**Background**

A firm that rents out indexing machines wants one hollow rotary table as its standard station: a servo-driven turntable with an open centre for the hirer's cables and hoses. Units change hands often, are bolted up by strangers, and get new motors and fixtures between hires.

**Goals**

- Endless rotation at up to 200 rpm, with a 10:1 reduction and an allowed output torque of 48 N m.
- A payload of 100 kg (1,000 N), centred up to 60 mm off the axis.
- A clear passage of at least 45 mm.
- Lost motion within 2 arcmin and positioning within 1 arcmin.
- One home signal a turn, on a three-pin M8 plug for a 24 V controller, with some trim of its angle.
- Motor changes on site that leave the gear closed and its setting untouched.
- At most 5 kg without motor.

**Constraints**

- 130 frame: base 130 mm wide, four M8 bolts on a 106 mm square, two 5 mm dowels. The machine plate may be cut open inside and beside this pattern.
- Room, with the motor fitted and all turning parts counted, cables excepted: 200 × 160 mm in plan, 145 mm above the plate's surface and 240 mm below it.
- Fixtures: six M5 screws on a 110 mm circle, two 4 mm dowels, and an 85 mm g6 spigot up to 5 mm long.
- Motors: 400 W servos with a 60 mm flange, 50 mm pilot, four M4 screws on a 70 mm circle and a plain 14 × 30 mm shaft. They are up to 120 mm long and give 1.27 N m steady, 3.8 N m peak.
- Dry indoor use, IP40.
- 800 units a year, at a works cost of about 700 euros.
- The maker is a general engineering works with sheet-metal, welding, machining, grinding and gear-cutting shops. It buys castings, forgings, mouldings, heat treatment, coatings and catalogue parts.

## Design

**Where the motor can go**

The plan room settles the layout first. A worm drive would lay the motor flat. Even with its flange at the edge of the 130 mm base, a 120 mm motor makes the unit 250 mm long, and I have 200. So the motor stands parallel to the table axis and hangs through the opened plate.

A toothed belt could link the two axes. At 3 mm pitch, a 14-tooth pulley needs a 140-tooth partner, 134 mm across, which is wider than the base. One pair of helical gears does fit. With 16 and 160 teeth, normal module 0.7 and a 20 degree helix, the wheel is 120 mm over its tips and the axes lie 65.55 mm apart. Module 0.8 would already give a wheel of 137 mm.

At 48 N m the teeth carry 48 / 0.0596 = 805 N around the wheel, 293 N along the axis and 312 N pushing the gears apart. The servo's peak gives 38 N m at the table before losses and its steady torque 12.7 N m, so this motor can't reach the allowed torque by itself.

**Sixty newton metres around an open centre**

The payload's 1,000 N at 60 mm tilts the table with 60 N m. A crossed-roller ring would be flatter, but the height isn't scarce and the cost aim is tight. I use two catalogue 32912 tapered roller bearings, 60 × 85 × 17, back to back. Their outside diameter matches the fixture's 85 mm spigot, so one bore line serves both. Their load centres lie about 35 mm apart, so the tilt puts 60 / 0.035 = 1.7 kN on each, small for this size.

The cones sit on a fixed centre tube with a 50 mm bore. An off-centre payload turns with the table, so its load runs round the cones; on a sliding fit they would creep. They are pressed on, 0.011 to 0.033 mm tight. A C45 shim between them is ground to give 0.04 mm of preload, and an M58 × 1 nut clamps the stack. The tube is toughened 42CrMo4, turned and ground. Its 60 mm stem sees only 5.5 MPa from 60 N m, and about 50 MPa from the 546 N m worked out below, so stiffness matters here, not strength. Six M5 screws hold its flange; the tilt adds about 2 × 60 / (6 × 0.0345) = 580 N to the worst one. At 200 rpm the payload also pulls outward with 100 × 0.06 × 20.9² = 2.6 kN. Even at the table's face, 70 mm above the deck, this adds 2,600 × 0.07 = 182 N m, and that screw gets 2.3 kN. A solid steel cube of 100 kg has its centre 117 mm higher still, which makes 60 + 2,600 × 0.187 = 546 N m and 5.3 kN. M4 screws of class 8.8 clamp with only about 4 kN each, and the flange would lift. M5 screws give about 6 kN, which a centre 145 mm above the face uses up, with nothing left for uneven tightening.

The table is also 42CrMo4. In aluminium it would weigh about 1 kg less. But its hub is the running face of a lip seal, its bore must grip bearing cups, and its M5 threads will meet every hirer's fixture screws. I drew it in steel and cut a ring groove 10 mm wide and 29 mm deep from below, which still leaves the unit too heavy. That leaves 13.5 mm of metal under the face for the threads.

The housing is 6061-T6, milled from billet. A casting would save chips, but it needs tooling, and its seats and grease trough would be machined anyway. It is hollow from below, with 3 mm outer walls around the lobe and a 10 mm deck that carries the tube. The trough above the deck clears the wheel's teeth by 1.2 mm around and 1.5 mm below, so they stand in grease.

**Ten to one with 0.02 mm of play**

Two arcminutes at the wheel's pitch radius is 0.035 mm. I thin each tooth by 0.01 mm, which gives 0.02 mm of backlash, or 1.2 arcmin. Every 0.01 mm of centre distance changes that by 0.008 mm, so fixed bores would need very tight limits. Instead the whole input unit slides 0.2 mm either way in a slot. An M4 jack screw sets it, 0.01 mm for 5 degrees of turn, and backs it against the 312 N.

Ground flanks would be more accurate, but the cost aim speaks against them. The gear ring is hobbed from toughened 31CrMoV9 on its ground pilot, then nitrided, which avoids the warping of a quench. The pilot centres it in the lower cup's own seat. Eight M3 screws of class 12.9 hold about 8 × 4 kN × 0.1 × 46 mm = 150 N m by friction.

The pinion is a separate piece of 16MnCr5, hobbed, case-hardened and pressed into its shaft up to the teeth. It therefore stands close above its bearing. Two 32004 bearings carry the shaft, back to back over a ground C45 spacer. The side load of 863 N acts about 62 mm from the lower load centre, with 48 mm between centres, so the upper bearing takes 1.1 kN. Both cups are pressed into an aluminium input block, milled and then bored in one chucking.

**Changing the motor on hire**

The 42CrMo4 shaft ends in a slit socket, squeezed onto the motor shaft by a C45 clamp ring. An M4 screw at 4.95 N m pulls about 6.2 kN. Even as a plain pinch, that holds 6,200 × 0.12 × 14 mm = 10 N m against the 4.8 needed. The hex key goes in through a plugged hole in the milled 6061 motor adapter. A flexible coupling would forgive more misalignment, but it adds length and a wearing part. I use a 12 mm waist in the shaft instead. My estimate is 100 N on the motor shaft for 0.05 mm of offset, still to be tested.

Home is a slotted photo sensor with a tempered C45 flag on the table, 0.9 mm clear on each side. The sensor sits on a bent DC01 bracket whose slots let it shift at least 1 mm either way, or 0.8 degrees. Its three-core lead runs down to the M8 plug on the same bracket. The user's own lines go through the bore, which doesn't turn.

Three stock lip seals and an O-ring keep the grease in. At 200 rpm the largest lip runs at 1.05 m/s, and the input shaft's at 2.6 m/s; both are easy for rubber, so I need no labyrinth.

**Order of assembly and service**

The tube goes into the housing and is screwed from below. The input unit is built on the bench and lifted in, its screws just snug. The table gets its cups, then its seal over the hub, then the gear ring, which traps that seal. The lower cone and shim go onto the tube, and the table screws down into mesh. Upper cone, seal and nut follow. The jack screw then sets the backlash at the tightest place.

For a motor change, only the plug, clamp and motor screws are touched. For a worn pinion, the adapter comes off and the input unit drops out; it goes back against the jack screw. A new table seal means taking the table off.

**Against the brief**

- Reduction and endless turning: met, 16 to 160 teeth and no stops. Heating at 200 rpm: to be tested.
- 48 N m: to be tested. I estimate 1,200 MPa on the flanks against 1,250 allowed, so there is no reserve for shocks. The teeth must still be worked out with shock loads before release, and their faces widened if they fall short.
- 100 kg at 60 mm: missed at 200 rpm. The bearings, tube and screws have reserve at rest, but I estimate 0.45 arcmin of tilt in tube and deck, still to be tested. At speed a centre 145 mm above the table takes all the clamping force of the tube's screws. The steel cube's centre is 173 mm above the lower main bearing's load centre, so it also puts (60 + 2,600 × 0.173) / 0.035 = 14.6 kN on the upper main bearing and 12 kN on the lower, and its 546 N m bends the deck to and fro at every turn. Before release the rental firm must name the greatest height of a payload's centre above the table, and the screws, deck and bearings must be worked out for it at 200 rpm and strengthened if they fall short, or a load could tear loose. The model's deck and bearings aren't yet checked or strengthened for this.
- Passage: met, 50 mm.
- Lost motion: to be tested. Backlash takes 1.2 arcmin at the tightest place; tooth run-out adds to it elsewhere. The 0.015 mm of play left allows at most 0.019 mm of run-out, pinion included; if hobbing can't hold that, the flanks must be ground.
- Positioning: to be tested. Hobbed flanks may miss 1 arcmin, which is 0.017 mm at the wheel's pitch radius. A pair with more pitch error than this needs ground flanks too, and that must be settled before release.
- Home signal and trim: met, 0.8 degrees either way.
- Motor change: met; gear and jack screw stay untouched.
- Mass: missed. I estimate 5.7 kg against 5; the steel table is the main reason. Before release the table must become aluminium, with steel kept under the lip and in the threads, which brings about 5.7 − 1 = 4.7 kg. The steel kept and any stronger deck eat into the 0.3 kg to spare, so the unit must still be weighed. The table's grip on the cups and the preload have to be worked out, and it costs more: 30 degrees warmer, aluminium outgrows the cups by 85 × 0.000011 × 30 = 0.028 mm, most of the 0.035 mm of grip drawn and more than the 0.016 mm at the loose end of N6, and the rollers slacken with it. The model still has the steel table.
- Room: met. It is 181 mm long, 143 mm wide over the flag's circle, 130 mm high above the plate, and 92 + 120 = 212 mm deep below it.
- Base, fixture and motor faces: met, to the sizes given.
- IP40: to be tested.
- Cost: not costed. Parts and work have yet to be priced, at 800 units a year, against the 700 euros. Catalogue bearings and seals, hobbed flanks and a housing without tooling serve it.

design.py (build123d, millimetres) builds the pieces and their assembly, and ends with product, the parts list, where each made piece names the folder of its shop programs. Its other words: bodies: what moves as one, the first standing still; joins: how the copies of a body hold; joints: a tree, each at 0 in the pose drawn; flexible: thin and springy; couples: gears, screws, belts and cables; cables: drawn only; order: each copy with the way it comes from, and how far; show: about six seconds of the product at work; stands: false if it is held, hung or bolted down; mounted: what a wall, door or bench holds; part_of: the larger machine; yearly: how many are made in a year; spec: the ratings, loads, sizes and flows of such a product; lead: screwed in along its way; tools: tool points with their payload; tolerances: datums, sizes and fits that matter, by piece. Part 1 of 2:

FILE: design.py
"""Hollow rotary table, 130 frame: one helical stage of 10:1, two tapered roller bearings, input for a 400 W servo."""
import math

from build123d import *


# ---- Fasteners
PITCH = {2: 0.4, 2.5: 0.45, 3: 0.5, 4: 0.7, 5: 0.8, 6: 1, 8: 1.25}  # ISO metric coarse
CAP_HEAD = {3: (5.5, 2.5), 4: (7, 3), 5: (8.5, 4)}  # ISO 4762: head diameter, key
BUTTON_HEAD = {2.5: (4.7, 1.4, 1.5), 3: (5.7, 1.65, 2)}  # ISO 7380: head diameter, height, key
WASHER_M3 = (3.2, 7, 0.5)  # ISO 7089: inside, outside, thickness
SET_SCREW_L = 6  # ISO 4026: both plugs and the jack screw
CLEAR_M3, CLEAR_M4, CLEAR_M5, SINK_M4 = 3.4, 4.5, 5.5, 7.5
EDGE = 0.5  # edge break and lead-in
SMALL_EDGE = 0.3
FINE_EDGE = 0.2
PILOT_PLAY = 0.02  # off each spigot, in an H7 bore

# ---- Helical pair
MODULE, PRESSURE_ANGLE, HELIX = 0.7, 20, 20
PINION_TEETH, GEAR_TEETH, SHIFT = 16, 160, 0.4
THINNING = 0.01  # off each tooth: 0.02 of backlash is 1.2 arcmin at the table, of the 2 arcmin of lost motion allowed
GEAR_FACE, PINION_FACE = 12, 14
MODULE_ACROSS = MODULE / math.cos(math.radians(HELIX))
INPUT_X = MODULE_ACROSS * (PINION_TEETH + GEAR_TEETH) / 2
GEAR_TIP_R = MODULE_ACROSS * GEAR_TEETH / 2 + MODULE * (1 - SHIFT)
PINION_TIP_R = MODULE_ACROSS * PINION_TEETH / 2 + MODULE * (1 + SHIFT)
GEAR_LEAD = math.pi * MODULE_ACROSS * GEAR_TEETH / math.tan(math.radians(HELIX))

# ---- Stock rotary shaft lip seals, DIN 3760: shaft, bore, width. Each lip runs on ground steel
TABLE_SEAL, NUT_SEAL, INPUT_SEAL = (100, 125, 12), (70, 85, 8), (25, 45, 7)
LIP_SQUEEZE, SEAL_TIGHT = 0.5, 0.3
SEAL_LEAD, SEAL_LEAD_ANGLE = 0.7, 30  # leads a seal into its bore, and a lip onto its land
SEAL_LEAD_H = SEAL_LEAD / math.tan(math.radians(SEAL_LEAD_ANGLE))

# ---- Housing: z = 0 under its feet
BASE, PAD_H, HOUSING_H = 130, 39, 87
CORNER_CUT, CORNER_R, BLEND_R = 7, 2.5, 5.5
BEVEL_X = 53  # the corners beside the lobe run off at 45 degrees from here
COLLAR_D, COLLAR_EDGE = 136, 0.8
LOBE_X, LOBE_W, LOBE_R = 100, 83, 4.5
FOOT_H, FOOT_X, FOOT_Y, FOOT_R = 1, 39.5, 44, 6
MOUNT_SQUARE, MOUNT_D = 106, 9  # ISO 273 clearance for M8
BASE_DOWEL_AT, BASE_DOWEL_D = (45, -60), 5  # H7, for ISO 8734 pins
NOTCH_W, NOTCH_H, NOTCH_DEPTH, NOTCH_R = 26, 9, 4, 3
# The deck carries the centre tube close under its bearings, and is the floor of a grease trough that fits closely round the teeth.
TROUGH_D, DECK_Z, DECK_T = 122.5, 59.5, 10
WALL, PAD_ROOF, HOLLOW_D, HOLLOW_R = 3, 4, 122, 5.2  # the housing is hollow under its pads and its deck
COLUMN_W, COLUMN_R = 56, 10  # the column in that hollow holds the input block
LIGHTENING_D, LIGHTENING_TOP, LIGHTENING_AT = 10, 83, ((79, 33.3), (91, 33.3), (92, 17.5))
PINION_ROOM_D, NOSE_SLOT_TOP = 18, 61
MESH_TRAVEL, SLIDE_PLAY = 0.2, 0.06  # the nose slides this far each way in its slot
JACK_THREAD = 4  # in the notch: sets the centre distance, 0.01 for 5 degrees, and backs the nose against the teeth's push
FLUTE_D, FLUTE_DEPTH, FLUTE_H = 10, 0.8, 7  # in the slot's wall: the O-ring goes in clear of the jack screw's tapped hole
GREASE_THREAD, GREASE_THREAD_DEPTH = 6, 8  # the fill hole leads from the lobe's back to the pinion
SEAL_Z = HOUSING_H - TABLE_SEAL[2]
HOLLOW_TOP = DECK_Z - DECK_T
JACK_Z = FOOT_H + NOTCH_H / 2

# ---- Table: z = 0 on the end of its hub
TABLE_D, TABLE_H, TABLE_Z = 124, 57, 73
RIM_GAP = 0.5  # over the housing
RECESS_D = NUT_SEAL[1]  # H7 down to the upper cup: the pilot for a fixture's g6 spigot
TABLE_PCD, TABLE_HOLES, TABLE_HOLE_ANGLE = 110, 6, 30
TABLE_THREAD, TABLE_THREAD_DEPTH = 5, 10
TABLE_DOWEL_D, TABLE_DOWEL_DEPTH, TABLE_DOWEL_ANGLE = 4, 8, 105  # H7, for ISO 8734 pins
HUB_D, CUP_SHOULDER_D = TABLE_SEAL[0], 79  # an even wall of 7.5 behind both cups
RING_GROOVE_PCD, RING_GROOVE_W, RING_GROOVE_DEPTH = 110.4, 10, 29  # cuts mass and inertia
HUB_H = HOUSING_H + RIM_GAP - TABLE_Z
TABLE_FACE_Z = TABLE_Z + TABLE_H

# ---- Tapered roller bearings, ISO 355: bore, outside, width, cup's width, cup's angle, rollers, roller's length
MAIN_BEARING = (60, 85, 17, 14, 12.5, 36, 11)  # 32912, back to back
INPUT_BEARING = (20, 42, 15, 12, 14, 16, 9)  # 32004, back to back
ROLLER_D, CUP_LIP = 5.2, 1.7
MAIN_BORE, MAIN_OD, MAIN_W, CUP_W = MAIN_BEARING[:4]
INPUT_BORE, INPUT_OD, INPUT_W = INPUT_BEARING[:3]
SHIM_OD, SHIM_H = 66, 3
CUP_SEAT_D, CONE_SEAT_D = MAIN_OD - 0.035, MAIN_BORE + 0.02  # N6: the cups turn under a fixed load; m5: an off-centre payload turns round the cones
CONE_SEAT_BAND = (-0.009, 0.004)  # m5, under and over the size as drawn
INPUT_CUP_SEAT_D, INPUT_CONE_SEAT_D = INPUT_OD - 0.03, INPUT_BORE + 0.01  # P6, still tight in warm aluminium, and k5: no ring can shift as the load reverses
INPUT_CUP_SEAT_BAND = (-0.007, 0.009)  # P6, under and over the size as drawn

# ---- Preload nut: z = 0 on the cone
NUT_D, NUT_H, NUT_SUNK = 84.5, 13.5, 6.5
NUT_THREAD, NUT_PITCH = 58, 1
NUT_PCD, NUT_HOLE_D, NUT_HOLE_DEPTH, NUT_ANGLE = 71, 3, 3, 87  # for a face pin spanner
NUT_LAND_D, NUT_FLANGE_H = NUT_SEAL[0], 5  # the flange covers the seal
NUT_Z = TABLE_FACE_Z - NUT_SUNK - NUT_H
SHIM_Z = NUT_Z - MAIN_W - SHIM_H
LOWER_CONE_Z = SHIM_Z - MAIN_W

# ---- Centre tube: z = 0 under its flange
BORE_D, TUBE_PROUD = 50, 1
SPIGOT_D, FLANGE_D, FLANGE_H, STEM_D = 54, 78, 6, 60
CONE_SHOULDER_D, CONE_SHOULDER_H = 66, 2.5
RELIEF_D, RELIEF_W = 56.4, 2
TUBE_PCD, TUBE_SCREWS, TUBE_SCREW_ANGLE = 69, 6, 30  # M5: at 200 rpm an off-centre payload would lift the flange off M4
TUBE_SHOULDER = LOWER_CONE_Z - DECK_Z
TUBE_RELIEF = NUT_Z - DECK_Z + EDGE - RELIEF_W
TUBE_TOP = NUT_Z + NUT_H + TUBE_PROUD - DECK_Z

# ---- Gear ring: z = 0 against the table's hub
GEAR_BORE_D, GEAR_WEB, GEAR_RIM_ID, GEAR_FILLET = 82, 4, 110, 1.2
GEAR_PILOT_D, GEAR_PILOT_H = CUP_SEAT_D - 0.005, 2.5  # centres in the lower cup's own ground seat
GEAR_PCD, GEAR_SCREWS, GEAR_THREAD_DEPTH = 92.5, 8, 5.5
GEAR_DOWEL_D, GEAR_DOWEL_L, GEAR_DOWEL_DEPTH, GEAR_DOWEL_TIGHT, GEAR_DOWEL_ANGLE = 3, 8, 4, 0.02, 112.5
GEAR_SLOT = (3.6, 3.05)  # radial, for the dowels: the pilot alone centres the ring
MESH_Z = TABLE_Z - GEAR_FACE / 2

# ---- Pinion: z = 0 where its teeth begin
# It is hobbed apart and pressed into its shaft up to the teeth, so that it needs no neck for the hob and stands right on the nose bearing.
SHANK_D, SHANK_L, SHANK_TIGHT, SHANK_ROOM = 10.5, 25, 0.02, 2
SHANK_BAND = (-0.002, 0.006)  # p5 in an H6 bore, under and over the size as drawn
CROSS_PIN_D, CROSS_PIN_L, CROSS_PIN_DROP = 3, 18, 20.5  # ISO 8752
PINION_Z = MESH_Z - PINION_FACE / 2

# ---- Input block: z = 0 on its lower face
BLOCK, BLOCK_H, BLOCK_R = 58, 59, 2.5
NOSE_SLOT_W, NOSE_H, INPUT_SHOULDER_D = 49, 58, 36
BLOCK_SPIGOT_D, BLOCK_SPIGOT_H = 47.5, 3
CHAMBER_D, INPUT_SEAL_TOP = 45.4, 57
BLOCK_SCREWS, BLOCK_SCREW_CLEAR, BLOCK_SCREW_SINK = (36, 46), 6, 9.2
BLOCK_SCREW_SUNK, BLOCK_SCREW_DEPTH = 48, 11
O_RING, O_RING_Z, O_GROOVE_W, O_GROOVE_DEPTH = (44, 2.5), 92, 3.4, 1.9
NOSE_D = NOSE_SLOT_W - SLIDE_PLAY
BLOCK_Z = FOOT_H - BLOCK_H
NOSE_TOP = BLOCK_H + NOSE_H
FLUTE_X = INPUT_X + NOSE_SLOT_W / 2 + MESH_TRAVEL + FLUTE_DEPTH - FLUTE_D / 2

# ---- The stack on the pinion shaft, from the top down
SHAFT_COLLAR_D, SHAFT_COLLAR_H = 25, 2.5
SPACER_OD, SPACER_H = 25, 26.5
SEAL_SLEEVE = (INPUT_BORE, INPUT_SEAL[0], 10.5)  # hardened and ground inner ring LR 20 x 25 x 10.5
LOCKNUT_D, LOCKNUT_H, LOCKNUT_PITCH, LOCKNUT_SLOT = 32, 6, 1, (4, 2)  # KM 4
NOSE_BEARING_TOP = PINION_Z - SHAFT_COLLAR_H
SPACER_Z = NOSE_BEARING_TOP - INPUT_W - SPACER_H
LOCATING_BEARING_Z = SPACER_Z - INPUT_W
SLEEVE_Z = LOCATING_BEARING_Z - SEAL_SLEEVE[2]

# ---- Motor adapter: z = 0 on the motor face
ADAPTER_H = 34
MOTOR_PILOT_D, MOTOR_PILOT_H, MOTOR_PCD, MOTOR_THREAD_DEPTH = 50, 4, 70, 10  # 60 mm servo flange
ADAPTER_SCREWS, ADAPTER_SCREW_SUNK, ADAPTER_SCREW_DEPTH = (48, 35), 12, 10
PLUG_THREAD, PLUG_Z = 8, 24
PLUG_THREAD_DEPTH = 8  # ends in the wall, so the plug can't be screwed into the clamp ring
CLAMP_OFFSET = 12  # plug and clamp screw lie this far beside the input axis
ADAPTER_Z = BLOCK_Z - ADAPTER_H

# ---- Clamp ring: z = 0 on its lower face
CLAMP_D, CLAMP_H, CLAMP_SLIT, CLAMP_SEAT, CLAMP_PLAY = 36, 12, 1.5, 5.5, 0.02
CLIP_D, CLIP_T, CLIP_GROOVE_W = 16.2, 1, 1.1  # DIN 471, 17: keeps the slack ring on the socket while a motor is changed

# ---- Pinion shaft: z = 0 at the socket's mouth
MOTOR_SHAFT_D, SOCKET_DEPTH, SOCKET_OD = 14, 26, 17  # H7, for a servo's 14 x 30 shaft
SOCKET_SLIT, SOCKET_SLIT_DEPTH, SOCKET_MOUTH = 1, 24, 12
SHAFT_BODY_D = 18.6  # the locknut passes over it
WAIST_D, WAIST_FROM, WAIST_TO, WAIST_R = 12, 30, 61, 2  # bends to the motor's misalignment: 0.05 puts about 100 N on the motor's shaft
LOCKNUT_RELIEF_D, LOCKNUT_THREAD_L = 18.4, 8
UNDERCUT_R, SOCKET_FILLET = 0.5, 1.2
SHAFT_Z = ADAPTER_Z + SOCKET_MOUTH
SHAFT_L = PINION_Z - SHAFT_Z
SOCKET_SHOULDER = PLUG_Z + CLAMP_H / 2 - SOCKET_MOUTH
CLIP_GROOVE_Z = SOCKET_SHOULDER - CLAMP_H - CLIP_GROOVE_W
SHAFT_RELIEF = SLEEVE_Z - SHAFT_Z + EDGE

# ---- Home flag, sensor and bracket, on the side away from the lobe
BEAM_R, SENSOR_SLOT, SENSOR_PRONG, SENSOR_T = 71, 3, 2, 4.5
SENSOR_TOP, SENSOR_SLOT_DEPTH = 97.5, 15.5
SENSOR_SCREW_Z, SENSOR_SCREW_Y, SENSOR_EAR = 55, 5, (2, 15, 8)
FLAG_T, FLAG_W, FLAG_ARM_Z, FLAG_TIP_Z = 1.2, 4.5, 110, 89  # spring tempered: bears 30 N at its tip
FLAG_BEND_R = 1.8  # carbon steel takes no tighter bend
FLAG_SCREW_Z, FLAG_SCREW_Y, FLAG_HOLE_D, FLAG_EAR = 119.5, 4, 2.7, (14, 6)
FLAG_SEAT_R, FLAG_SEAT_Z, FLAG_SEAT_H, FLAG_THREAD_DEPTH = 61.5, 117, 14, 4
BRACKET_T, BRACKET_BEND_R, BRACKET_W, BRACKET_TOP, BRACKET_FOOT = 2.5, 2, 36, 7, 24
BRACKET_SCREW_Y, BRACKET_SCREW_DEPTH, BRACKET_SLOT = 12.5, 6, (5.4, 3.4)  # the slots trim the home angle
TAB_Y, TAB_L, TAB_H, SOCKET_OUT = 22, 16, 14, 10
SOCKET_THREAD, SOCKET_PITCH = 8, 0.5  # M8 panel plug, IEC 61076-2-104
CABLE_D = 2.5


def drilled_depth(thread, depth):
    """The tap drill goes two pitches past the thread."""
    return depth + 2 * PITCH[thread]


def tap_drill(thread):
    return round(thread - PITCH[thread], 2)


def blind_hole(d, depth, lead_in=0):
    """A hole down from each current location."""
    down = (Align.CENTER, Align.CENTER, Align.MAX)
    Cylinder(d / 2, depth, align=down, mode=Mode.SUBTRACT)
    if lead_in:
        Cone(d / 2, d / 2 + lead_in, lead_in, align=down, mode=Mode.SUBTRACT)


def tapped_hole(thread, depth, lead_in=0):
    blind_hole(thread, depth, lead_in)
    blind_hole(tap_drill(thread), drilled_depth(thread, depth))


def seal_mouth(d):
    """A slow chamfer that leads a seal into a bore of d, down from each current location."""
    Cone(d / 2 - SEAL_LEAD, d / 2 + SEAL_LEAD, 2 * SEAL_LEAD_H, align=(Align.CENTER, Align.CENTER, Align.MAX), mode=Mode.SUBTRACT)


def underside(z):
    """A work plane that looks down, with the product's x."""
    return Plane(origin=(0, 0, z), x_dir=(1, 0, 0), z_dir=(0, 0, -1))


def left_side(x, z):
    """A work plane that looks away from the lobe."""
    return Plane(origin=(-x, 0, z), x_dir=(0, -1, 0), z_dir=(-1, 0, 0))


def helical_teeth(teeth, shift, hand, z, width, first):
    """A toothed cylinder from z up; halfway up, a tooth's middle lies at the angle first."""
    pitch_r = MODULE_ACROSS * teeth / 2
    alpha = math.atan(math.tan(math.radians(PRESSURE_ANGLE)) / math.cos(math.radians(HELIX)))
    base_r, root_r, tip_r = pitch_r * math.cos(alpha), pitch_r - MODULE * (1.25 - shift), pitch_r + MODULE * (1 + shift)
    thickness = MODULE_ACROSS * (math.pi / 2 + 2 * shift * math.tan(math.radians(PRESSURE_ANGLE))) - THINNING
    twist = hand * width * math.tan(math.radians(HELIX)) / pitch_r

    def point(r, tooth, side):
        lean = math.acos(min(base_r / r, 1))
        half = thickness / 2 / pitch_r + math.tan(alpha) - alpha - math.tan(lean) + lean
        angle = math.radians(first) - twist / 2 + 2 * math.pi * tooth / teeth + side * half
        return Vector(r * math.cos(angle), r * math.sin(angle), z)

    radii = [root_r + (tip_r - root_r) * k / 5 for k in range(6)]
    edges = []
    for tooth in range(teeth):
        rising, falling = ([point(r, tooth, side) for r in radii] for side in (-1, 1))
        edges += [Edge.make_spline(rising), Edge.make_line(rising[-1], falling[-1]), Edge.make_spline(falling[::-1]), Edge.make_line(falling[0], point(root_r, tooth + 1, -1))]
    return Solid.extrude_linear_with_rotation(Face(Wire(edges)), (0, 0, z), (0, 0, width), math.degrees(twist))


def base_outline():
    half, lobe = BASE / 2, LOBE_W / 2
    side = [(-half, half - CORNER_CUT), (CORNER_CUT - half, half), (BEVEL_X, half), (BEVEL_X + half - lobe, lobe), (LOBE_X, lobe)]
    with BuildSketch(mode=Mode.PRIVATE) as base:
        Polygon(*[(x, -y) for x, y in side], *side[::-1], align=None)
        corners = base.vertices().group_by(Axis.X)
        fillet(corners[0] + corners[1] + corners[2], CORNER_R)
        fillet(base.vertices().group_by(Axis.X)[-2], BLEND_R)
        fillet(base.vertices().group_by(Axis.X)[-1], LOBE_R)
    return base.sketch


def collar_outline():
    with BuildSketch(mode=Mode.PRIVATE) as collar:
        Circle(COLLAR_D / 2)
        Rectangle(BASE, BASE, mode=Mode.INTERSECT)
        Rectangle(LOBE_X, LOBE_W, align=(Align.MIN, Align.CENTER))
        fillet(collar.vertices().group_by(Axis.X)[-2], BLEND_R)
        fillet(collar.vertices().group_by(Axis.X)[-1], LOBE_R)
    return collar.sketch


def rounded_hollow(outline):
    """With the cutter's radius in its corners, and a larger one on the column."""
    with BuildSketch(mode=Mode.PRIVATE) as hollow:
        add(outline)
        column = [v for v in hollow.vertices() if abs(v.X - INPUT_X + COLUMN_W / 2) < FINE_EDGE]
        fillet([v for v in hollow.vertices() if v not in column and abs(v.Y) > FINE_EDGE], HOLLOW_R)
        fillet(column, COLUMN_R)
    return hollow.sketch


def pad_hollow_outline():
    """Between the feet, and along both sides of the column."""
    side, lobe, column = BASE / 2 - WALL, LOBE_W / 2 - WALL, COLUMN_W / 2
    bevel = BEVEL_X + BASE / 2 - WALL * math.sqrt(2)  # x + y along the bevel's inner face
    half = [(-side, FOOT_Y), (-FOOT_X, FOOT_Y), (-FOOT_X, side), (FOOT_X, side), (FOOT_X, FOOT_Y), (bevel - FOOT_Y, FOOT_Y), (bevel - lobe, lobe),
            (LOBE_X - WALL, lobe), (LOBE_X - WALL, column), (INPUT_X - column, column)]
    with BuildSketch(mode=Mode.PRIVATE) as hollow:
        Polygon(*[(x, -y) for x, y in half], *half[::-1], align=None)
    return rounded_hollow(hollow.sketch)


def deck_hollow_outline():
    """Inside the collar, and along both sides of the column."""
    with BuildSketch(mode=Mode.PRIVATE) as hollow:
        Circle(HOLLOW_D / 2)
        Rectangle(LOBE_X - WALL, LOBE_W - 2 * WALL, align=(Align.MIN, Align.CENTER))
        with Locations((INPUT_X - COLUMN_W / 2, 0)):
            Rectangle(BASE, COLUMN_W, align=(Align.MIN, Align.CENTER), mode=Mode.SUBTRACT)
    return rounded_hollow(hollow.sketch)


def lightening_holes():
    return [(x, side * y) for x, y in LIGHTENING_AT for side in (-1, 1)]


def make_housing():
    with BuildPart() as housing:
        extrude(collar_outline(), amount=HOUSING_H)
        chamfer(housing.edges().group_by(Axis.Z)[-1], COLLAR_EDGE)
        extrude(base_outline(), amount=PAD_H)
        with BuildSketch():  # the underside stands clear between four feet
            Rectangle(3 * LOBE_X, 2 * BASE)
            with GridLocations(2 * FOOT_X + BASE / 2, 2 * FOOT_Y + BASE / 2, 2, 2):
                RectangleRounded(BASE / 2, BASE / 2, FOOT_R, mode=Mode.SUBTRACT)
        extrude(amount=FOOT_H, mode=Mode.SUBTRACT)
        with Locations((0, 0, HOUSING_H)):  # the seal's seat, the trough and the tube's seat
            blind_hole(TABLE_SEAL[1], TABLE_SEAL[2])
            seal_mouth(TABLE_SEAL[1])
            blind_hole(TROUGH_D, HOUSING_H - DECK_Z)
        with Locations((0, 0, DECK_Z)):
            blind_hole(SPIGOT_D, DECK_T, EDGE)
            with PolarLocations(TUBE_PCD / 2, TUBE_SCREWS, TUBE_SCREW_ANGLE):
                blind_hole(CLEAR_M5, DECK_T)
        extrude(pad_hollow_outline(), amount=PAD_H - PAD_ROOF, mode=Mode.SUBTRACT)
        extrude(deck_hollow_outline(), amount=HOLLOW_TOP, mode=Mode.SUBTRACT)
        with BuildSketch():  # guides the input block's nose
            with Locations((INPUT_X, 0)):
                SlotOverall(NOSE_SLOT_W + 2 * MESH_TRAVEL, NOSE_SLOT_W)
        extrude(amount=NOSE_SLOT_TOP, mode=Mode.SUBTRACT)
        with Locations(underside(FOOT_H)), Locations((INPUT_X, 0)):  # leads the O-ring in
            seal_mouth(NOSE_SLOT_W + 2 * MESH_TRAVEL)
        with Locations(underside(FOOT_H)), Locations((FLUTE_X, 0)):  # leads it past the jack screw's hole, and up a ramp
            blind_hole(FLUTE_D, FLUTE_H)
            with Locations((0, 0, -FLUTE_H)):
                seal_mouth(FLUTE_D - 2 * SEAL_LEAD)
        with BuildSketch():
            with Locations((LOBE_X, 0)):
                RectangleRounded(2 * NOTCH_DEPTH, NOTCH_W, NOTCH_R)
        extrude(amount=FOOT_H + NOTCH_H, mode=Mode.SUBTRACT)
        with Locations((0, 0, PAD_H)):
            with GridLocations(MOUNT_SQUARE, MOUNT_SQUARE, 2, 2):
                blind_hole(MOUNT_D, PAD_H, EDGE)
            with Locations(BASE_DOWEL_AT, -Vector(BASE_DOWEL_AT)):
                blind_hole(BASE_DOWEL_D, PAD_H, SMALL_EDGE)
        with Locations(underside(FOOT_H)):
            with Locations(*lightening_holes()):
                blind_hole(LIGHTENING_D, LIGHTENING_TOP - FOOT_H)
            with Locations((INPUT_X, 0)):
                blind_hole(PINION_ROOM_D, SEAL_Z - FOOT_H)
                with GridLocations(*BLOCK_SCREWS, 2, 2):
                    tapped_hole(5, BLOCK_SCREW_DEPTH)
        with Locations(Plane(origin=(LOBE_X - NOTCH_DEPTH, 0, JACK_Z), z_dir=(1, 0, 0))):
            blind_hole(JACK_THREAD, LOBE_X - NOTCH_DEPTH - INPUT_X)
        with Locations(Plane(origin=(INPUT_X, LOBE_W / 2, MESH_Z), z_dir=(0, 1, 0))):
            blind_hole(GREASE_THREAD, GREASE_THREAD_DEPTH)
            blind_hole(tap_drill(GREASE_THREAD), LOBE_W / 2)
        with Locations(left_side(BASE / 2, SENSOR_SCREW_Z)), GridLocations(2 * BRACKET_SCREW_Y, 0, 2, 1):
            tapped_hole(3, BRACKET_SCREW_DEPTH)
    return housing.part


def table_profile():
    """Outside and inside as (radius, z), each from the lower end up."""
    r, hub, seat, shoulder, recess = TABLE_D / 2, HUB_D / 2, CUP_SEAT_D / 2, CUP_SHOULDER_D / 2, RECESS_D / 2
    low = SHIM_Z - TABLE_Z
    high = low + SHIM_H
    outside = [(hub - SEAL_LEAD, 0), (hub, SEAL_LEAD_H), (hub, HUB_H), (r - SMALL_EDGE, HUB_H), (r, HUB_H + SMALL_EDGE), (r, TABLE_H - EDGE), (r - EDGE, TABLE_H)]
    inside = [(seat + SMALL_EDGE, 0), (seat, SMALL_EDGE), (seat, low), (shoulder, low), (shoulder, high), (seat, high),
              (seat, high + CUP_W), (recess, high + CUP_W + EDGE), (recess, TABLE_H - EDGE), (recess + EDGE, TABLE_H)]
    return outside, inside


def make_table():
    outside, inside = table_profile()
    with BuildPart() as table:
        with BuildSketch(Plane.XZ):
            Polygon(*outside, *inside[::-1], align=None)
            with Locations((RING_GROOVE_PCD / 2, HUB_H)):
                Rectangle(RING_GROOVE_W, RING_GROOVE_DEPTH, align=(Align.CENTER, Align.MIN), mode=Mode.SUBTRACT)
        revolve(axis=Axis.Z)
        with Locations((0, 0, TABLE_H)):
            with PolarLocations(TABLE_PCD / 2, TABLE_HOLES, TABLE_HOLE_ANGLE):
                tapped_hole(TABLE_THREAD, TABLE_THREAD_DEPTH, FINE_EDGE)
            with PolarLocations(TABLE_PCD / 2, 2, TABLE_DOWEL_ANGLE):
                blind_hole(TABLE_DOWEL_D, TABLE_DOWEL_DEPTH, SMALL_EDGE)
        with Locations(underside(0)):
            with PolarLocations(GEAR_PCD / 2, GEAR_SCREWS):
                tapped_hole(3, GEAR_THREAD_DEPTH)
            with PolarLocations(GEAR_PCD / 2, 2, -GEAR_DOWEL_ANGLE):
                blind_hole(GEAR_DOWEL_D - GEAR_DOWEL_TIGHT, GEAR_DOWEL_DEPTH, SMALL_EDGE)
        with Locations(left_side(FLAG_SEAT_R, FLAG_SEAT_Z - TABLE_Z)):  # seat of the flag
            Box(TABLE_D, FLAG_SEAT_H, TABLE_D, align=(Align.CENTER, Align.CENTER, Align.MIN), mode=Mode.SUBTRACT)
        with Locations(left_side(FLAG_SEAT_R, FLAG_SCREW_Z - TABLE_Z)), GridLocations(2 * FLAG_SCREW_Y, 0, 2, 1):
            tapped_hole(2.5, FLAG_THREAD_DEPTH)
    return table.part


def gear_profile():
    """The blank: outside and inside as (radius, z), each from the lower end up."""
    pilot, rim, bore = GEAR_PILOT_D / 2, GEAR_RIM_ID / 2, GEAR_BORE_D / 2
    outside = [(GEAR_TIP_R, -GEAR_FACE), (GEAR_TIP_R, 0), (pilot, 0), (pilot, GEAR_PILOT_H - SMALL_EDGE), (pilot - SMALL_EDGE, GEAR_PILOT_H)]
    inside = [(rim + SMALL_EDGE, -GEAR_FACE), (rim, SMALL_EDGE - GEAR_FACE), (rim, -GEAR_WEB), (bore, -GEAR_WEB), (bore, GEAR_PILOT_H)]
    return outside, inside


def make_gear_ring():
    outside, inside = gear_profile()
    with BuildPart() as gear:
        with BuildSketch(Plane.XZ):
            Polygon((0, 0), *outside[2:], (0, GEAR_PILOT_H), align=None)
        revolve(axis=Axis.Z)
        add(helical_teeth(GEAR_TEETH, -SHIFT, 1, -GEAR_FACE, GEAR_FACE, 180 / GEAR_TEETH))
        with BuildSketch(Plane.XZ):
            room = Polygon((0, -GEAR_FACE), *inside, (0, GEAR_PILOT_H), align=None)
            fillet(room.vertices().sort_by_distance(inside[2])[0], GEAR_FILLET)
        revolve(axis=Axis.Z, mode=Mode.SUBTRACT)
        with PolarLocations(GEAR_PCD / 2, GEAR_SCREWS):
            blind_hole(CLEAR_M3, GEAR_WEB)
        with BuildSketch():
            with PolarLocations(GEAR_PCD / 2, 2, GEAR_DOWEL_ANGLE):
                SlotOverall(*GEAR_SLOT)
        extrude(amount=-GEAR_WEB, mode=Mode.SUBTRACT)
    return gear.part


def tube_profile():
    """Outside and inside as (radius, z), each from the lower end up."""
    bore, spigot, flange, stem, shoulder = BORE_D / 2, (SPIGOT_D - PILOT_PLAY) / 2, FLANGE_D / 2, STEM_D / 2, CONE_SHOULDER_D / 2
    journal, relief, thread = CONE_SEAT_D / 2, RELIEF_D / 2, NUT_THREAD / 2
    under = TUBE_SHOULDER - CONE_SHOULDER_H
    outside = [(spigot - EDGE, -DECK_T), (spigot, EDGE - DECK_T), (spigot, 0), (flange - EDGE, 0), (flange, EDGE), (flange, FLANGE_H),
               (stem, FLANGE_H), (stem, under), (shoulder, under), (shoulder, TUBE_SHOULDER), (journal, TUBE_SHOULDER),
               (journal, TUBE_RELIEF - EDGE), (journal - EDGE, TUBE_RELIEF), (relief, TUBE_RELIEF), (relief, TUBE_RELIEF + RELIEF_W),
               (thread, TUBE_RELIEF + RELIEF_W), (thread, TUBE_TOP - EDGE), (thread - EDGE, TUBE_TOP)]
    inside = [(bore + EDGE, -DECK_T), (bore, EDGE - DECK_T), (bore, TUBE_TOP - EDGE), (bore + EDGE, TUBE_TOP)]
    return outside, inside


def make_centre_tube():
    outside, inside = tube_profile()
    with BuildPart() as tube:
        with BuildSketch(Plane.XZ):
            Polygon(*outside, *inside[::-1], align=None)
        revolve(axis=Axis.Z)
        with Locations((0, 0, FLANGE_H)), PolarLocations(TUBE_PCD / 2, TUBE_SCREWS, TUBE_SCREW_ANGLE):
            blind_hole(5, FLANGE_H)
    return tube.part


def nut_profile():
    """Outside and inside as (radius, z), each from the lower end up."""
    r, land, thread = NUT_D / 2, NUT_LAND_D / 2, NUT_THREAD / 2
    under = NUT_H - NUT_FLANGE_H
    outside = [(land - SEAL_LEAD, 0), (land, SEAL_LEAD_H), (land, under), (r - SMALL_EDGE, under), (r, under + SMALL_EDGE), (r, NUT_H - SMALL_EDGE), (r - SMALL_EDGE, NUT_H)]
    inside = [(thread + SMALL_EDGE, 0), (thread, SMALL_EDGE), (thread, NUT_H)]
    return outside, inside


def make_preload_nut():
    outside, inside = nut_profile()
    with BuildPart() as nut:
        with BuildSketch(Plane.XZ):
            Polygon(*outside, *inside[::-1], align=None)
        revolve(axis=Axis.Z)
        with Locations((0, 0, NUT_H)), PolarLocations(NUT_PCD / 2, 4):
            blind_hole(NUT_HOLE_D, NUT_HOLE_DEPTH, FINE_EDGE)
    return nut.part


SHIM = (MAIN_BORE + 0.2, SHIM_OD, SHIM_H)  # inside, outside, height
SPACER = (INPUT_BORE + 0.2, SPACER_OD, SPACER_H)


def plain_ring(inside, outside, height):
    with BuildPart() as ring:
        with BuildSketch():
            Circle(outside / 2)
            Circle(inside / 2, mode=Mode.SUBTRACT)
        extrude(amount=height)
    return ring.part


def make_preload_shim():  # ground to preload each pair of 32912 by 0.04, with their rings pressed
    return plain_ring(*SHIM)


def make_input_spacer():  # ground to preload each pair of 32004 by 0.02
    return plain_ring(*SPACER)


def block_bore():
    """The stepped bore as (radius, z) from the lower end up."""
    chamber, seal, seat, shoulder = CHAMBER_D / 2, INPUT_SEAL[1] / 2, INPUT_CUP_SEAT_D / 2, INPUT_SHOULDER_D / 2
    seal_from, low = INPUT_SEAL_TOP - INPUT_SEAL[2] - 1, SPACER_Z - BLOCK_Z
    return [(chamber + FINE_EDGE, -BLOCK_SPIGOT_H), (chamber, FINE_EDGE - BLOCK_SPIGOT_H), (chamber, seal_from - 1), (seal, seal_from), (seal, INPUT_SEAL_TOP),
            (seat + SMALL_EDGE, INPUT_SEAL_TOP), (seat, INPUT_SEAL_TOP + SMALL_EDGE), (seat, low), (shoulder, low),
            (shoulder, low + SPACER_H), (seat, low + SPACER_H), (seat, NOSE_TOP - EDGE), (seat + EDGE, NOSE_TOP)]


def make_input_block():
    with BuildPart() as block:
        with BuildSketch():
            RectangleRounded(BLOCK, BLOCK, BLOCK_R)
        extrude(amount=BLOCK_H)
        chamfer(block.edges().group_by(Axis.Z)[0], SMALL_EDGE)
        with BuildSketch(Plane.XY.offset(BLOCK_H)):
            Circle(NOSE_D / 2)
        extrude(amount=NOSE_H)
        chamfer(block.edges().group_by(Axis.Z)[-1], 2 * EDGE)
        with BuildSketch():
            Circle((BLOCK_SPIGOT_D - PILOT_PLAY) / 2)
        extrude(amount=-BLOCK_SPIGOT_H)
        chamfer(block.edges().group_by(Axis.Z)[0], EDGE)
        with BuildSketch(Plane.XZ):  # the bore, and the O-ring's groove
            Polygon((0, -BLOCK_SPIGOT_H), *block_bore(), (0, NOSE_TOP), align=None)
            with Locations((NOSE_D / 2, O_RING_Z)):
                Rectangle(2 * O_GROOVE_DEPTH, O_GROOVE_W)
        revolve(axis=Axis.Z, mode=Mode.SUBTRACT)
        with Locations(underside(0)):
            with GridLocations(*BLOCK_SCREWS, 2, 2):
                blind_hole(BLOCK_SCREW_CLEAR, BLOCK_H)
                blind_hole(BLOCK_SCREW_SINK, BLOCK_SCREW_SUNK)
            with GridLocations(*ADAPTER_SCREWS, 2, 2):
                tapped_hole(4, ADAPTER_SCREW_DEPTH)
    return block.part


def make_motor_adapter():
    with BuildPart() as adapter:
        with BuildSketch():
            RectangleRounded(BLOCK, BLOCK, BLOCK_R)
        extrude(amount=ADAPTER_H)
        chamfer(adapter.edges().filter_by(Plane.XY), SMALL_EDGE)
        with Locations((0, 0, ADAPTER_H)):
            blind_hole(BLOCK_SPIGOT_D, ADAPTER_H, EDGE)
        with Locations(underside(0)):
            blind_hole(MOTOR_PILOT_D, MOTOR_PILOT_H, SMALL_EDGE)
            with PolarLocations(MOTOR_PCD / 2, 4, 45):
                tapped_hole(4, MOTOR_THREAD_DEPTH)
            with GridLocations(*ADAPTER_SCREWS, 2, 2):
                blind_hole(CLEAR_M4, ADAPTER_H)
                blind_hole(SINK_M4, ADAPTER_SCREW_SUNK)
        with Locations(Plane.XZ.offset(BLOCK / 2)), Locations((-CLAMP_OFFSET, PLUG_Z)):
            blind_hole(PLUG_THREAD, PLUG_THREAD_DEPTH)
            blind_hole(tap_drill(PLUG_THREAD), BLOCK / 2)
    return adapter.part


def shaft_profile():
    """The outside as (radius, z) from the socket up, without its waist and the clip's groove."""
    socket, body, thread, relief, seat, collar = (d / 2 for d in (SOCKET_OD, SHAFT_BODY_D, INPUT_BORE, LOCKNUT_RELIEF_D, INPUT_CONE_SEAT_D, SHAFT_COLLAR_D))
    thread_from, seat_from, shoulder = SHAFT_RELIEF - LOCKNUT_THREAD_L, SHAFT_RELIEF + RELIEF_W, SHAFT_L - SHAFT_COLLAR_H
    return [(socket - EDGE, 0), (socket, EDGE), (socket, SOCKET_SHOULDER), (body, SOCKET_SHOULDER), (body, thread_from), (thread, thread_from + thread - body),
            (thread, SHAFT_RELIEF), (relief, SHAFT_RELIEF), (relief, seat_from), (seat, seat_from), (seat, shoulder), (collar, shoulder), (collar, SHAFT_L)]


UNDERCUT_AT = (INPUT_BORE / 2 + UNDERCUT_R / 2, SHAFT_L - SHAFT_COLLAR_H - UNDERCUT_R)  # where the wheel runs out at the collar


def cross_hole(z):
    with Locations(Plane.XZ), Locations((0, z)):
        Cylinder(CROSS_PIN_D / 2, SHAFT_COLLAR_D, mode=Mode.SUBTRACT)


def make_pinion_shaft():
    with BuildPart() as shaft:
        with BuildSketch(Plane.XZ):
            Polygon((0, 0), *shaft_profile(), (0, SHAFT_L), align=None)
            with Locations((CLIP_D / 2, CLIP_GROOVE_Z)):
                Rectangle(CLIP_D, CLIP_GROOVE_W, align=Align.MIN, mode=Mode.SUBTRACT)
            with Locations((WAIST_D / 2, WAIST_FROM)):
                RectangleRounded(WAIST_D, WAIST_TO - WAIST_FROM, WAIST_R, align=Align.MIN, mode=Mode.SUBTRACT)
            with Locations(UNDERCUT_AT):
                Circle(UNDERCUT_R, mode=Mode.SUBTRACT)
        revolve(axis=Axis.Z)
        with Locations((0, 0, SHAFT_L)):
            blind_hole(SHANK_D, SHANK_L + SHANK_ROOM, SMALL_EDGE)
        cross_hole(SHAFT_L - CROSS_PIN_DROP)
        with Locations(underside(0)):
            blind_hole(MOTOR_SHAFT_D, SOCKET_DEPTH, EDGE)
        fillet(shaft.edges().filter_by_position(Axis.Z, SOCKET_DEPTH - EDGE, SOCKET_DEPTH + EDGE).filter_by(GeomType.CIRCLE), SOCKET_FILLET)
        Box(SHAFT_COLLAR_D, SOCKET_SLIT, SOCKET_SLIT_DEPTH, align=(Align.CENTER, Align.CENTER, Align.MIN), mode=Mode.SUBTRACT)
    return shaft.part


def make_pinion():
    with BuildPart() as pinion:
        Cylinder((SHANK_D + SHANK_TIGHT) / 2, SHANK_L, align=(Align.CENTER, Align.CENTER, Align.MAX))
        chamfer(pinion.edges().group_by(Axis.Z)[0], EDGE)
        add(helical_teeth(PINION_TEETH, SHIFT, -1, 0, PINION_FACE, 180))
        cross_hole(-CROSS_PIN_DROP)
    return pinion.part


def make_clamp_ring():
    with BuildPart() as ring:
        with BuildSketch():
            Circle(CLAMP_D / 2)
            Circle((SOCKET_OD + CLAMP_PLAY) / 2, mode=Mode.SUBTRACT)
        extrude(amount=CLAMP_H)
        chamfer(ring.edges().filter_by(GeomType.CIRCLE), SMALL_EDGE)
        Box(CLAMP_D, CLAMP_SLIT, CLAMP_H, align=(Align.MAX, Align.CENTER, Align.MIN), mode=Mode.SUBTRACT)
        with Locations(Plane.XZ.offset(CLAMP_D / 2)), Locations((-CLAMP_OFFSET, CLAMP_H / 2)):
            blind_hole(SINK_M4, CLAMP_D / 2 - CLAMP_SEAT)
            blind_hole(CLEAR_M4, CLAMP_D / 2)
            blind_hole(4, CLAMP_D)
    return ring.part


FLAG_STEP = BEAM_R - FLAG_T / 2 - FLAG_SEAT_R  # from the seat to the blade
FLAG_DROP, FLAG_TIP = FLAG_SCREW_Z - FLAG_ARM_Z + FLAG_T / 2, FLAG_SCREW_Z - FLAG_TIP_Z  # arm's middle and blade's tip under the screws


def make_home_flag():
    """Origin: on the seat, between the screws."""
    with BuildPart() as flag:
        with BuildSketch(Plane.XZ):
            with BuildLine():
                middle = FilletPolyline((-FLAG_T / 2, 0), (-FLAG_T / 2, -FLAG_DROP), (-FLAG_STEP - FLAG_T / 2, -FLAG_DROP), (-FLAG_STEP - FLAG_T / 2, -FLAG_TIP), radius=FLAG_BEND_R + FLAG_T / 2)
            trace(middle, line_width=FLAG_T)
        extrude(amount=FLAG_W / 2, both=True)
        with BuildSketch(left_side(0, 0)):
            RectangleRounded(*FLAG_EAR, FLAG_T)
            with GridLocations(2 * FLAG_SCREW_Y, 0, 2, 1):
                Circle(FLAG_HOLE_D / 2, mode=Mode.SUBTRACT)
        extrude(amount=FLAG_T)
    return flag.part


SOCKET_AT = (-SOCKET_OUT, TAB_Y + BRACKET_T, TAB_H / 2 - BRACKET_FOOT)  # on the bracket


def make_sensor_bracket():
    """Origin: on the housing, between the screws."""
    with BuildPart() as bracket:
        with BuildSketch(Plane.XY.offset(-BRACKET_FOOT)):
            with BuildLine():
                middle = FilletPolyline((-BRACKET_T / 2, 0), (-BRACKET_T / 2, TAB_Y + BRACKET_T / 2), (-TAB_L, TAB_Y + BRACKET_T / 2), radius=BRACKET_BEND_R + BRACKET_T / 2)
            trace(middle, line_width=BRACKET_T)
        extrude(amount=TAB_H, dir=(0, 0, 1))
        with BuildSketch(left_side(0, 0)):
            with Locations((0, (BRACKET_TOP - BRACKET_FOOT) / 2)):
                plate = Rectangle(BRACKET_W, BRACKET_TOP + BRACKET_FOOT)
            fillet([v for v in plate.vertices() if v.X > 0 or v.Y > 0], BRACKET_T)
            with GridLocations(2 * BRACKET_SCREW_Y, 0, 2, 1):
                SlotOverall(*BRACKET_SLOT, mode=Mode.SUBTRACT)
            with GridLocations(2 * SENSOR_SCREW_Y, 0, 2, 1):
                Circle(1, mode=Mode.SUBTRACT)
        extrude(amount=BRACKET_T)
        with Locations(Plane(origin=SOCKET_AT, z_dir=(0, 1, 0))):
            blind_hole(SOCKET_THREAD, BRACKET_T)
    return bracket.part


# ---- Bought parts
def make_cup(bearing):
    """z = 0 at the cone's back face."""
    _, outside, width, cup_w, angle, *_ = bearing
    r, wide = outside / 2, outside / 2 - CUP_LIP
    with BuildPart() as cup:
        with BuildSketch(Plane.XZ):
            Polygon((wide, width - cup_w), (r, width - cup_w), (r, width - 1), (r - 1, width), (wide - cup_w * math.tan(math.radians(angle)), width), align=None)
        revolve(axis=Axis.Z)
    return cup.part


def make_cone(bearing):
    """Inner ring with its rollers and cage; z = 0 at its back face."""
    inside, outside, width, cup_w, angle, rollers, roller_l = bearing
    bore = inside / 2
    race = Location((outside / 2 - CUP_LIP, 0, width - cup_w), (0, -angle, 0))

    def from_race(depth, along):
        point = (race * Pos(-depth, 0, along)).position
        return point.X, point.Z

    with BuildPart() as cone:
        with BuildSketch(Plane.XZ):
            rib, low, high, lip = from_race(3.2, 1.7), from_race(ROLLER_D - 0.1, 1.7), from_race(ROLLER_D - 0.5, 1.3 + roller_l), from_race(3.7, 1.3 + roller_l)
            Polygon((bore, 1), (bore + 1, 0), (rib[0] - 1, 0), (rib[0], 1), rib, low, high, lip, (lip[0], width), (bore, width), align=None)
            Polygon(from_race(1, roller_l + 1), from_race(1, roller_l + 2.5), from_race(2, roller_l + 2.5), from_race(2, roller_l + 1), align=None)
        revolve(axis=Axis.Z)
        with PolarLocations(0, rollers), Locations(race * Location((-ROLLER_D / 2 - 0.02, 0, 1.5), (0, 1, 0))):
            Cone(ROLLER_D / 2, ROLLER_D / 2 - roller_l * math.tan(math.radians(1)), roller_l, align=(Align.CENTER, Align.CENTER, Align.MIN))
    return cone.part


def make_lip_seal(shaft, bore, h):
    """Lip inward and up; z = 0 at its back."""
    seat, lip = (bore + SEAL_TIGHT) / 2, shaft / 2 - LIP_SQUEEZE
    with BuildPart() as seal:
        with BuildSketch(Plane.XZ):
            Polygon((seat - EDGE, 0), (seat, EDGE), (seat, h), (seat - 1.5, h), (seat - 1.5, 1.5), (lip + 2.2, 1.5), (lip + 2.5, h - 1.2), (lip + 1, h - 1.2), (lip, h - 2.4), (lip + 1, 2), (lip + 1, 0), align=None)
        revolve(axis=Axis.Z)
    return seal.part


def make_o_ring():
    """Stretched into its groove."""
    with BuildPart() as ring:
        Torus(NOSE_D / 2 - O_GROOVE_DEPTH + O_RING[1] / 2, O_RING[1] / 2)
    return ring.part


def make_locknut():
    with BuildPart() as nut:
        add(plain_ring(INPUT_BORE, LOCKNUT_D, LOCKNUT_H))
        chamfer(nut.edges().filter_by(GeomType.CIRCLE).group_by(SortBy.RADIUS)[-1], EDGE)
        with PolarLocations(LOCKNUT_D / 2, 4):
            Box(2 * LOCKNUT_SLOT[1], LOCKNUT_SLOT[0], 2 * LOCKNUT_H, mode=Mode.SUBTRACT)
    return nut.part


def make_cross_pin():
    with BuildPart() as pin:
        add(plain_ring(0.6 * CROSS_PIN_D, CROSS_PIN_D, CROSS_PIN_L))
        Box(CROSS_PIN_D, SMALL_EDGE, CROSS_PIN_L, align=(Align.MIN, Align.CENTER, Align.MIN), mode=Mode.SUBTRACT)
    return pin.part


def make_clamp_circlip():
    r = CLIP_D / 2
    with BuildPart() as clip:
        with BuildSketch():
            with Locations((-0.5, 0)):
                Circle(r + 2.1)
            with Locations((r + 1.7, 0)), GridLocations(0, 5.4, 1, 2):
                Circle(1.9)
                Circle(1, mode=Mode.SUBTRACT)
            Circle(r, mode=Mode.SUBTRACT)
            Rectangle(2 * r, 2, align=(Align.MIN, Align.CENTER), mode=Mode.SUBTRACT)
        extrude(amount=CLIP_T)
    return clip.part


SENSOR_BODY = BEAM_R + SENSOR_SLOT / 2 + SENSOR_PRONG - BASE / 2 - BRACKET_T


def make_home_sensor():
    """Origin: on the bracket, between the screws."""
    top, fork = SENSOR_TOP - SENSOR_SCREW_Z, SENSOR_SLOT + 2 * SENSOR_PRONG
    with BuildPart() as sensor:
        with BuildSketch(Plane.XZ):
            with Locations((-SENSOR_BODY, top)):
                Rectangle(fork, top + SENSOR_EAR[2] / 2, align=(Align.MIN, Align.MAX))
                with Locations((SENSOR_PRONG, 0)):
                    Rectangle(SENSOR_SLOT, SENSOR_SLOT_DEPTH, align=(Align.MIN, Align.MAX), mode=Mode.SUBTRACT)
        extrude(amount=SENSOR_T / 2, both=True)
        with BuildSketch(left_side(0, 0)):
            RectangleRounded(*SENSOR_EAR[1:], 2)
            with GridLocations(2 * SENSOR_SCREW_Y, 0, 2, 1):
                Circle(1.1, mode=Mode.SUBTRACT)
        extrude(amount=SENSOR_EAR[0])
    return sensor.part


SOCKET_TAIL = 6


def make_sensor_plug():
    """z = 0 on the panel; three pins, keyed by their spacing."""
    with BuildPart() as plug:
        with BuildSketch():
            RegularPolygon(5, 6, major_radius=False)
        extrude(amount=3)
        with Locations((0, 0, -SOCKET_TAIL)):
            Cylinder(SOCKET_THREAD / 2, SOCKET_TAIL + 11, align=(Align.CENTER, Align.CENTER, Align.MIN))
        with Locations((0, 0, 11)):
            blind_hole(5.6, 7)
        with Locations((-1.7, 0, 4), (1.7, 0, 4), (0, 1.7, 4)):
            Cylinder(0.5, 6, align=(Align.CENTER, Align.CENTER, Align.MIN))
    return plug.part


def shank(d, length):
    with BuildPart(mode=Mode.PRIVATE) as part:
        Cylinder(d / 2, length, align=(Align.CENTER, Align.CENTER, Align.MAX))
        chamfer(part.edges().group_by(Axis.Z)[0], min(0.12 * d, 0.6))
    return part.part


def make_cap_screw(d, length):
    head, key = CAP_HEAD[d]
    with BuildPart() as screw:
        Cylinder(head / 2, d, align=(Align.CENTER, Align.CENTER, Align.MIN))
        chamfer(screw.edges().group_by(Axis.Z)[-1], d / 10)
        add(shank(d, length))
        with BuildSketch(Plane.XY.offset(d)):
            RegularPolygon(key / 2, 6, major_radius=False)
        extrude(amount=-0.55 * d, mode=Mode.SUBTRACT)
    return screw.part


def make_button_screw(d, length):
    head, height, key = BUTTON_HEAD[d]
    with BuildPart() as screw:
        with BuildSketch(Plane.XZ):
            with BuildLine():
                Polyline((0.6 * key, height), (0, height), (0, 0), (head / 2, 0), (head / 2, 0.15 * height))
                RadiusArc((0.6 * key, height), (head / 2, 0.15 * height), 0.6 * head)
            make_face()
        revolve(axis=Axis.Z)
        add(shank(d, length))
        with BuildSketch(Plane.XY.offset(height)):
            RegularPolygon(key / 2, 6, major_radius=False)
        extrude(amount=-0.6 * height, mode=Mode.SUBTRACT)
    return screw.part


def make_sensor_screw():
    with BuildPart() as screw:
        Cylinder(2, 1.6, align=(Align.CENTER, Align.CENTER, Align.MIN))
        fillet(screw.edges().group_by(Axis.Z)[-1], 0.8)
        add(shank(2, 4))
        with Locations((0, 0, 1.6)), PolarLocations(0, 2, angular_range=180):
            Box(2, 0.5, 2, mode=Mode.SUBTRACT)
    return screw.part


def make_set_screw(d):
    with BuildPart() as screw:
        add(shank(d, SET_SCREW_L))
        chamfer(screw.edges().group_by(Axis.Z)[-1], SMALL_EDGE)
        with BuildSketch():
            RegularPolygon(d / 4, 6, major_radius=False)
        extrude(amount=-2.4, mode=Mode.SUBTRACT)
    return screw.part


def make_gear_dowel():
    with BuildPart() as dowel:
        Cylinder(GEAR_DOWEL_D / 2, GEAR_DOWEL_L, align=(Align.CENTER, Align.CENTER, Align.MIN))
        chamfer(dowel.edges().filter_by(GeomType.CIRCLE), SMALL_EDGE)
    return dowel.part


LIFT = -ADAPTER_Z  # the motor face is the lowest face


def on_table_axis(z):
    return Pos(0, 0, LIFT + z)


def on_input_axis(z):
    return Pos(INPUT_X, 0, LIFT + z)

if __name__ == "__main__":
    down, left, right, front, back = Rot(180, 0, 0), Rot(0, -90, 0), Rot(0, 90, 0), Rot(90, 0, 0), Rot(-90, 0, 0)
    cone, cup, input_cone, input_cup, dowel = make_cone(MAIN_BEARING), make_cup(MAIN_BEARING), make_cone(INPUT_BEARING), make_cup(INPUT_BEARING), make_gear_dowel()
    tube_screw, gear_screw, block_screw, adapter_screw = make_cap_screw(5, 16), make_cap_screw(3, 8), make_cap_screw(5, 20), make_cap_screw(4, 30)
    flag_screw, bracket_screw, sensor_screw = make_button_screw(2.5, 4), make_button_screw(3, 8), make_sensor_screw()
    washer = plain_ring(*WASHER_M3)
    flag_at = on_table_axis(FLAG_SCREW_Z) * Pos(-FLAG_SEAT_R, 0, 0)
    bracket_at = on_table_axis(SENSOR_SCREW_Z) * Pos(-BASE / 2, 0, 0)
    sensor_at = bracket_at * Pos(-BRACKET_T, 0, 0)
    assembly = Compound(children=[
        on_table_axis(0) * make_housing(),  # Housing-1
        on_table_axis(DECK_Z) * make_centre_tube(),  # Centre tube-1
        *[on_table_axis(HOLLOW_TOP) * at * down * tube_screw for at in PolarLocations(TUBE_PCD / 2, TUBE_SCREWS, TUBE_SCREW_ANGLE)],  # Tube screw
        on_table_axis(LOWER_CONE_Z) * cone,  # Main cone-1
        on_table_axis(LOWER_CONE_Z) * cup,  # Main cup-1
        on_table_axis(SHIM_Z) * make_preload_shim(),  # Preload shim-1
        on_table_axis(NUT_Z) * down * cone,  # Main cone-2
        on_table_axis(NUT_Z) * down * cup,  # Main cup-2
        on_table_axis(NUT_Z) * Rot(0, 0, NUT_ANGLE) * make_preload_nut(),  # Preload nut-1
        on_table_axis(TABLE_Z) * make_table(),  # Table-1
        on_table_axis(TABLE_Z) * make_gear_ring(),  # Gear ring-1
        on_table_axis(HOUSING_H) * down * make_lip_seal(*TABLE_SEAL),  # Table seal-1
        on_table_axis(NUT_Z + NUT_SEAL[2]) * down * make_lip_seal(*NUT_SEAL),  # Nut seal-1
        *[on_table_axis(TABLE_Z - GEAR_WEB) * at * down * gear_screw for at in PolarLocations(GEAR_PCD / 2, GEAR_SCREWS)],  # Gear screw
        *[on_table_axis(TABLE_Z + GEAR_DOWEL_DEPTH - GEAR_DOWEL_L) * at * dowel for at in PolarLocations(GEAR_PCD / 2, 2, GEAR_DOWEL_ANGLE)],  # Gear dowel
        on_input_axis(MESH_Z) * Pos(0, LOBE_W / 2, 0) * back * make_set_screw(GREASE_THREAD),  # Grease plug-1
        on_input_axis(JACK_Z) * Pos(NOSE_D / 2 + SET_SCREW_L, 0, 0) * right * make_set_screw(JACK_THREAD),  # Jack screw-1
        on_input_axis(BLOCK_Z) * make_input_block(),  # Input block-1
        *[on_input_axis(BLOCK_Z + BLOCK_SCREW_SUNK) * at * down * block_screw for at in GridLocations(*BLOCK_SCREWS, 2, 2)],  # Block screw
        on_input_axis(SHAFT_Z) * make_pinion_shaft(),  # Pinion shaft-1
        on_input_axis(PINION_Z) * make_pinion(),  # Pinion-1
        on_input_axis(PINION_Z - CROSS_PIN_DROP) * Pos(0, CROSS_PIN_L / 2, 0) * front * make_cross_pin(),  # Cross pin-1
        on_input_axis(NOSE_BEARING_TOP) * down * input_cone,  # Nose bearing inner ring-1
        on_input_axis(NOSE_BEARING_TOP) * down * input_cup,  # Nose bearing outer ring-1
        on_input_axis(SPACER_Z) * make_input_spacer(),  # Input spacer-1
        on_input_axis(LOCATING_BEARING_Z) * input_cone,  # Locating bearing inner ring-1
        on_input_axis(LOCATING_BEARING_Z) * input_cup,  # Locating bearing outer ring-1
        on_input_axis(SLEEVE_Z) * plain_ring(*SEAL_SLEEVE),  # Seal sleeve-1
        on_input_axis(SLEEVE_Z - LOCKNUT_H) * make_locknut(),  # Locknut-1
        on_input_axis(BLOCK_Z + INPUT_SEAL_TOP - INPUT_SEAL[2]) * make_lip_seal(*INPUT_SEAL),  # Input seal-1
        on_input_axis(BLOCK_Z + O_RING_Z) * make_o_ring(),  # Nose O-ring-1
        on_input_axis(ADAPTER_Z + PLUG_Z - CLAMP_H / 2) * make_clamp_ring(),  # Clamp ring-1
        on_input_axis(SHAFT_Z + CLIP_GROOVE_Z) * Rot(0, 0, 90) * make_clamp_circlip(),  # Clamp circlip-1
        on_input_axis(ADAPTER_Z + PLUG_Z) * Pos(-CLAMP_OFFSET, -CLAMP_SEAT, 0) * front * make_cap_screw(4, 16),  # Clamp screw-1
        on_input_axis(ADAPTER_Z) * make_motor_adapter(),  # Motor adapter-1
        *[on_input_axis(ADAPTER_Z + ADAPTER_SCREW_SUNK) * at * down * adapter_screw for at in GridLocations(*ADAPTER_SCREWS, 2, 2)],  # Adapter screw
        on_input_axis(ADAPTER_Z + PLUG_Z) * Pos(-CLAMP_OFFSET, -BLOCK / 2, 0) * front * make_set_screw(PLUG_THREAD),  # Access plug-1
        flag_at * make_home_flag(),  # Home flag-1
        *[flag_at * Pos(-FLAG_T, side * FLAG_SCREW_Y, 0) * left * flag_screw for side in (-1, 1)],  # Flag screw
        bracket_at * make_sensor_bracket(),  # Sensor bracket-1
        *[sensor_at * Pos(0, side * BRACKET_SCREW_Y, 0) * left * washer for side in (-1, 1)],  # Bracket washer
        *[sensor_at * Pos(-WASHER_M3[2], side * BRACKET_SCREW_Y, 0) * left * bracket_screw for side in (-1, 1)],  # Bracket screw
        sensor_at * make_home_sensor(),  # Home sensor-1
        *[sensor_at * Pos(-SENSOR_EAR[0], side * SENSOR_SCREW_Y, 0) * left * sensor_screw for side in (-1, 1)],  # Sensor screw
        bracket_at * Pos(SOCKET_AT) * back * make_sensor_plug(),  # Sensor plug-1
    ])


def copies(name, count):
    return [f"{name}-{k + 1}" for k in range(count)]


def step(names, way, travel):
    return {"put": names, "from": way, "travel": travel}


ABOVE, BELOW, LEFT, RIGHT, FRONT, BACK = [0, 0, 1], [0, 0, -1], [-1, 0, 0], [1, 0, 0], [0, -1, 0], [0, 1, 0]
BLACK_ANODISED = "black anodised"


def bearing_part(size, bearing, grams):
    return {"bought": "tapered roller bearing {}, {} x {} x {}, P5".format(size, *bearing), "material": "bearing steel 100Cr6", "finish": "steel", "grams": grams}


def lip_seal(sizes, grams):
    return {"bought": "rotary shaft lip seal DIN 3760 NBR {} x {} x {}".format(*sizes), "material": "rubber NBR", "finish": "black rubber", "grams": grams}


product = {
    "name": "Hollow rotary table, 130 frame, 10:1",
    "yearly": 800,
    "part_of": "indexing machine",
    "stands": False,
    "mounted": ["Housing-1"],
    "pieces": {
        "Housing": {"folder": "housing", "material": "aluminium 6061-T6", "finish": BLACK_ANODISED},
        "Centre tube": {"folder": "centre_tube", "material": "alloy steel 42CrMo4", "finish": "nickel",
                        "threads": [{"male": True, "d": NUT_THREAD, "pitch": NUT_PITCH, "from": [0, 0, TUBE_TOP], "to": [0, 0, TUBE_RELIEF + RELIEF_W]}]},
        "Table": {"folder": "table", "material": "alloy steel 42CrMo4", "finish": "nickel"},
        "Gear ring": {"folder": "gear_ring", "material": "nitriding steel 31CrMoV9", "finish": "steel"},
        "Preload shim": {"folder": "preload_shim", "material": "steel C45", "finish": "steel"},
        "Preload nut": {"folder": "preload_nut", "material": "steel C45", "finish": "blackened steel",
                        "threads": [{"male": False, "d": NUT_THREAD, "pitch": NUT_PITCH, "from": [0, 0, NUT_H], "to": [0, 0, 0]}]},
        "Input block": {"folder": "input_block", "material": "aluminium 6061-T6", "finish": BLACK_ANODISED},
        "Motor adapter": {"folder": "motor_adapter", "material": "aluminium 6061-T6", "finish": BLACK_ANODISED},
        "Pinion shaft": {"folder": "pinion_shaft", "material": "alloy steel 42CrMo4", "finish": "steel",
                         "threads": [{"male": True, "d": INPUT_BORE, "pitch": LOCKNUT_PITCH, "from": [0, 0, SHAFT_RELIEF - LOCKNUT_THREAD_L], "to": [0, 0, SHAFT_RELIEF]}]},
        "Pinion": {"folder": "pinion", "material": "case-hardening steel 16MnCr5", "finish": "steel"},
        "Input spacer": {"folder": "input_spacer", "material": "steel C45", "finish": "steel"},
        "Clamp ring": {"folder": "clamp_ring", "material": "steel C45", "finish": "blackened steel"},
        "Home flag": {"folder": "home_flag", "material": "steel C45", "finish": "zinc steel"},
        "Sensor bracket": {"folder": "sensor_bracket", "material": "steel DC01", "finish": "zinc steel"},
        "Main cone": bearing_part(32912, MAIN_BEARING, 190),
        "Main cup": bearing_part(32912, MAIN_BEARING, 94),
        "Nose bearing inner ring": bearing_part(32004, INPUT_BEARING, 61),
        "Nose bearing outer ring": bearing_part(32004, INPUT_BEARING, 36),
        "Locating bearing inner ring": bearing_part(32004, INPUT_BEARING, 61),
        "Locating bearing outer ring": bearing_part(32004, INPUT_BEARING, 36),
        "Seal sleeve": {"bought": "hardened and ground inner ring LR 20 x 25 x 10.5", "material": "bearing steel 100Cr6", "finish": "steel", "grams": 14},
        "Locknut": {"bought": "slotted locknut DIN 981 KM 4, M20 x 1", "material": "steel C45", "finish": "blackened steel", "grams": 19,
                    "threads": [{"male": False, "d": INPUT_BORE, "pitch": LOCKNUT_PITCH, "from": [0, 0, 0], "to": [0, 0, LOCKNUT_H]}]},
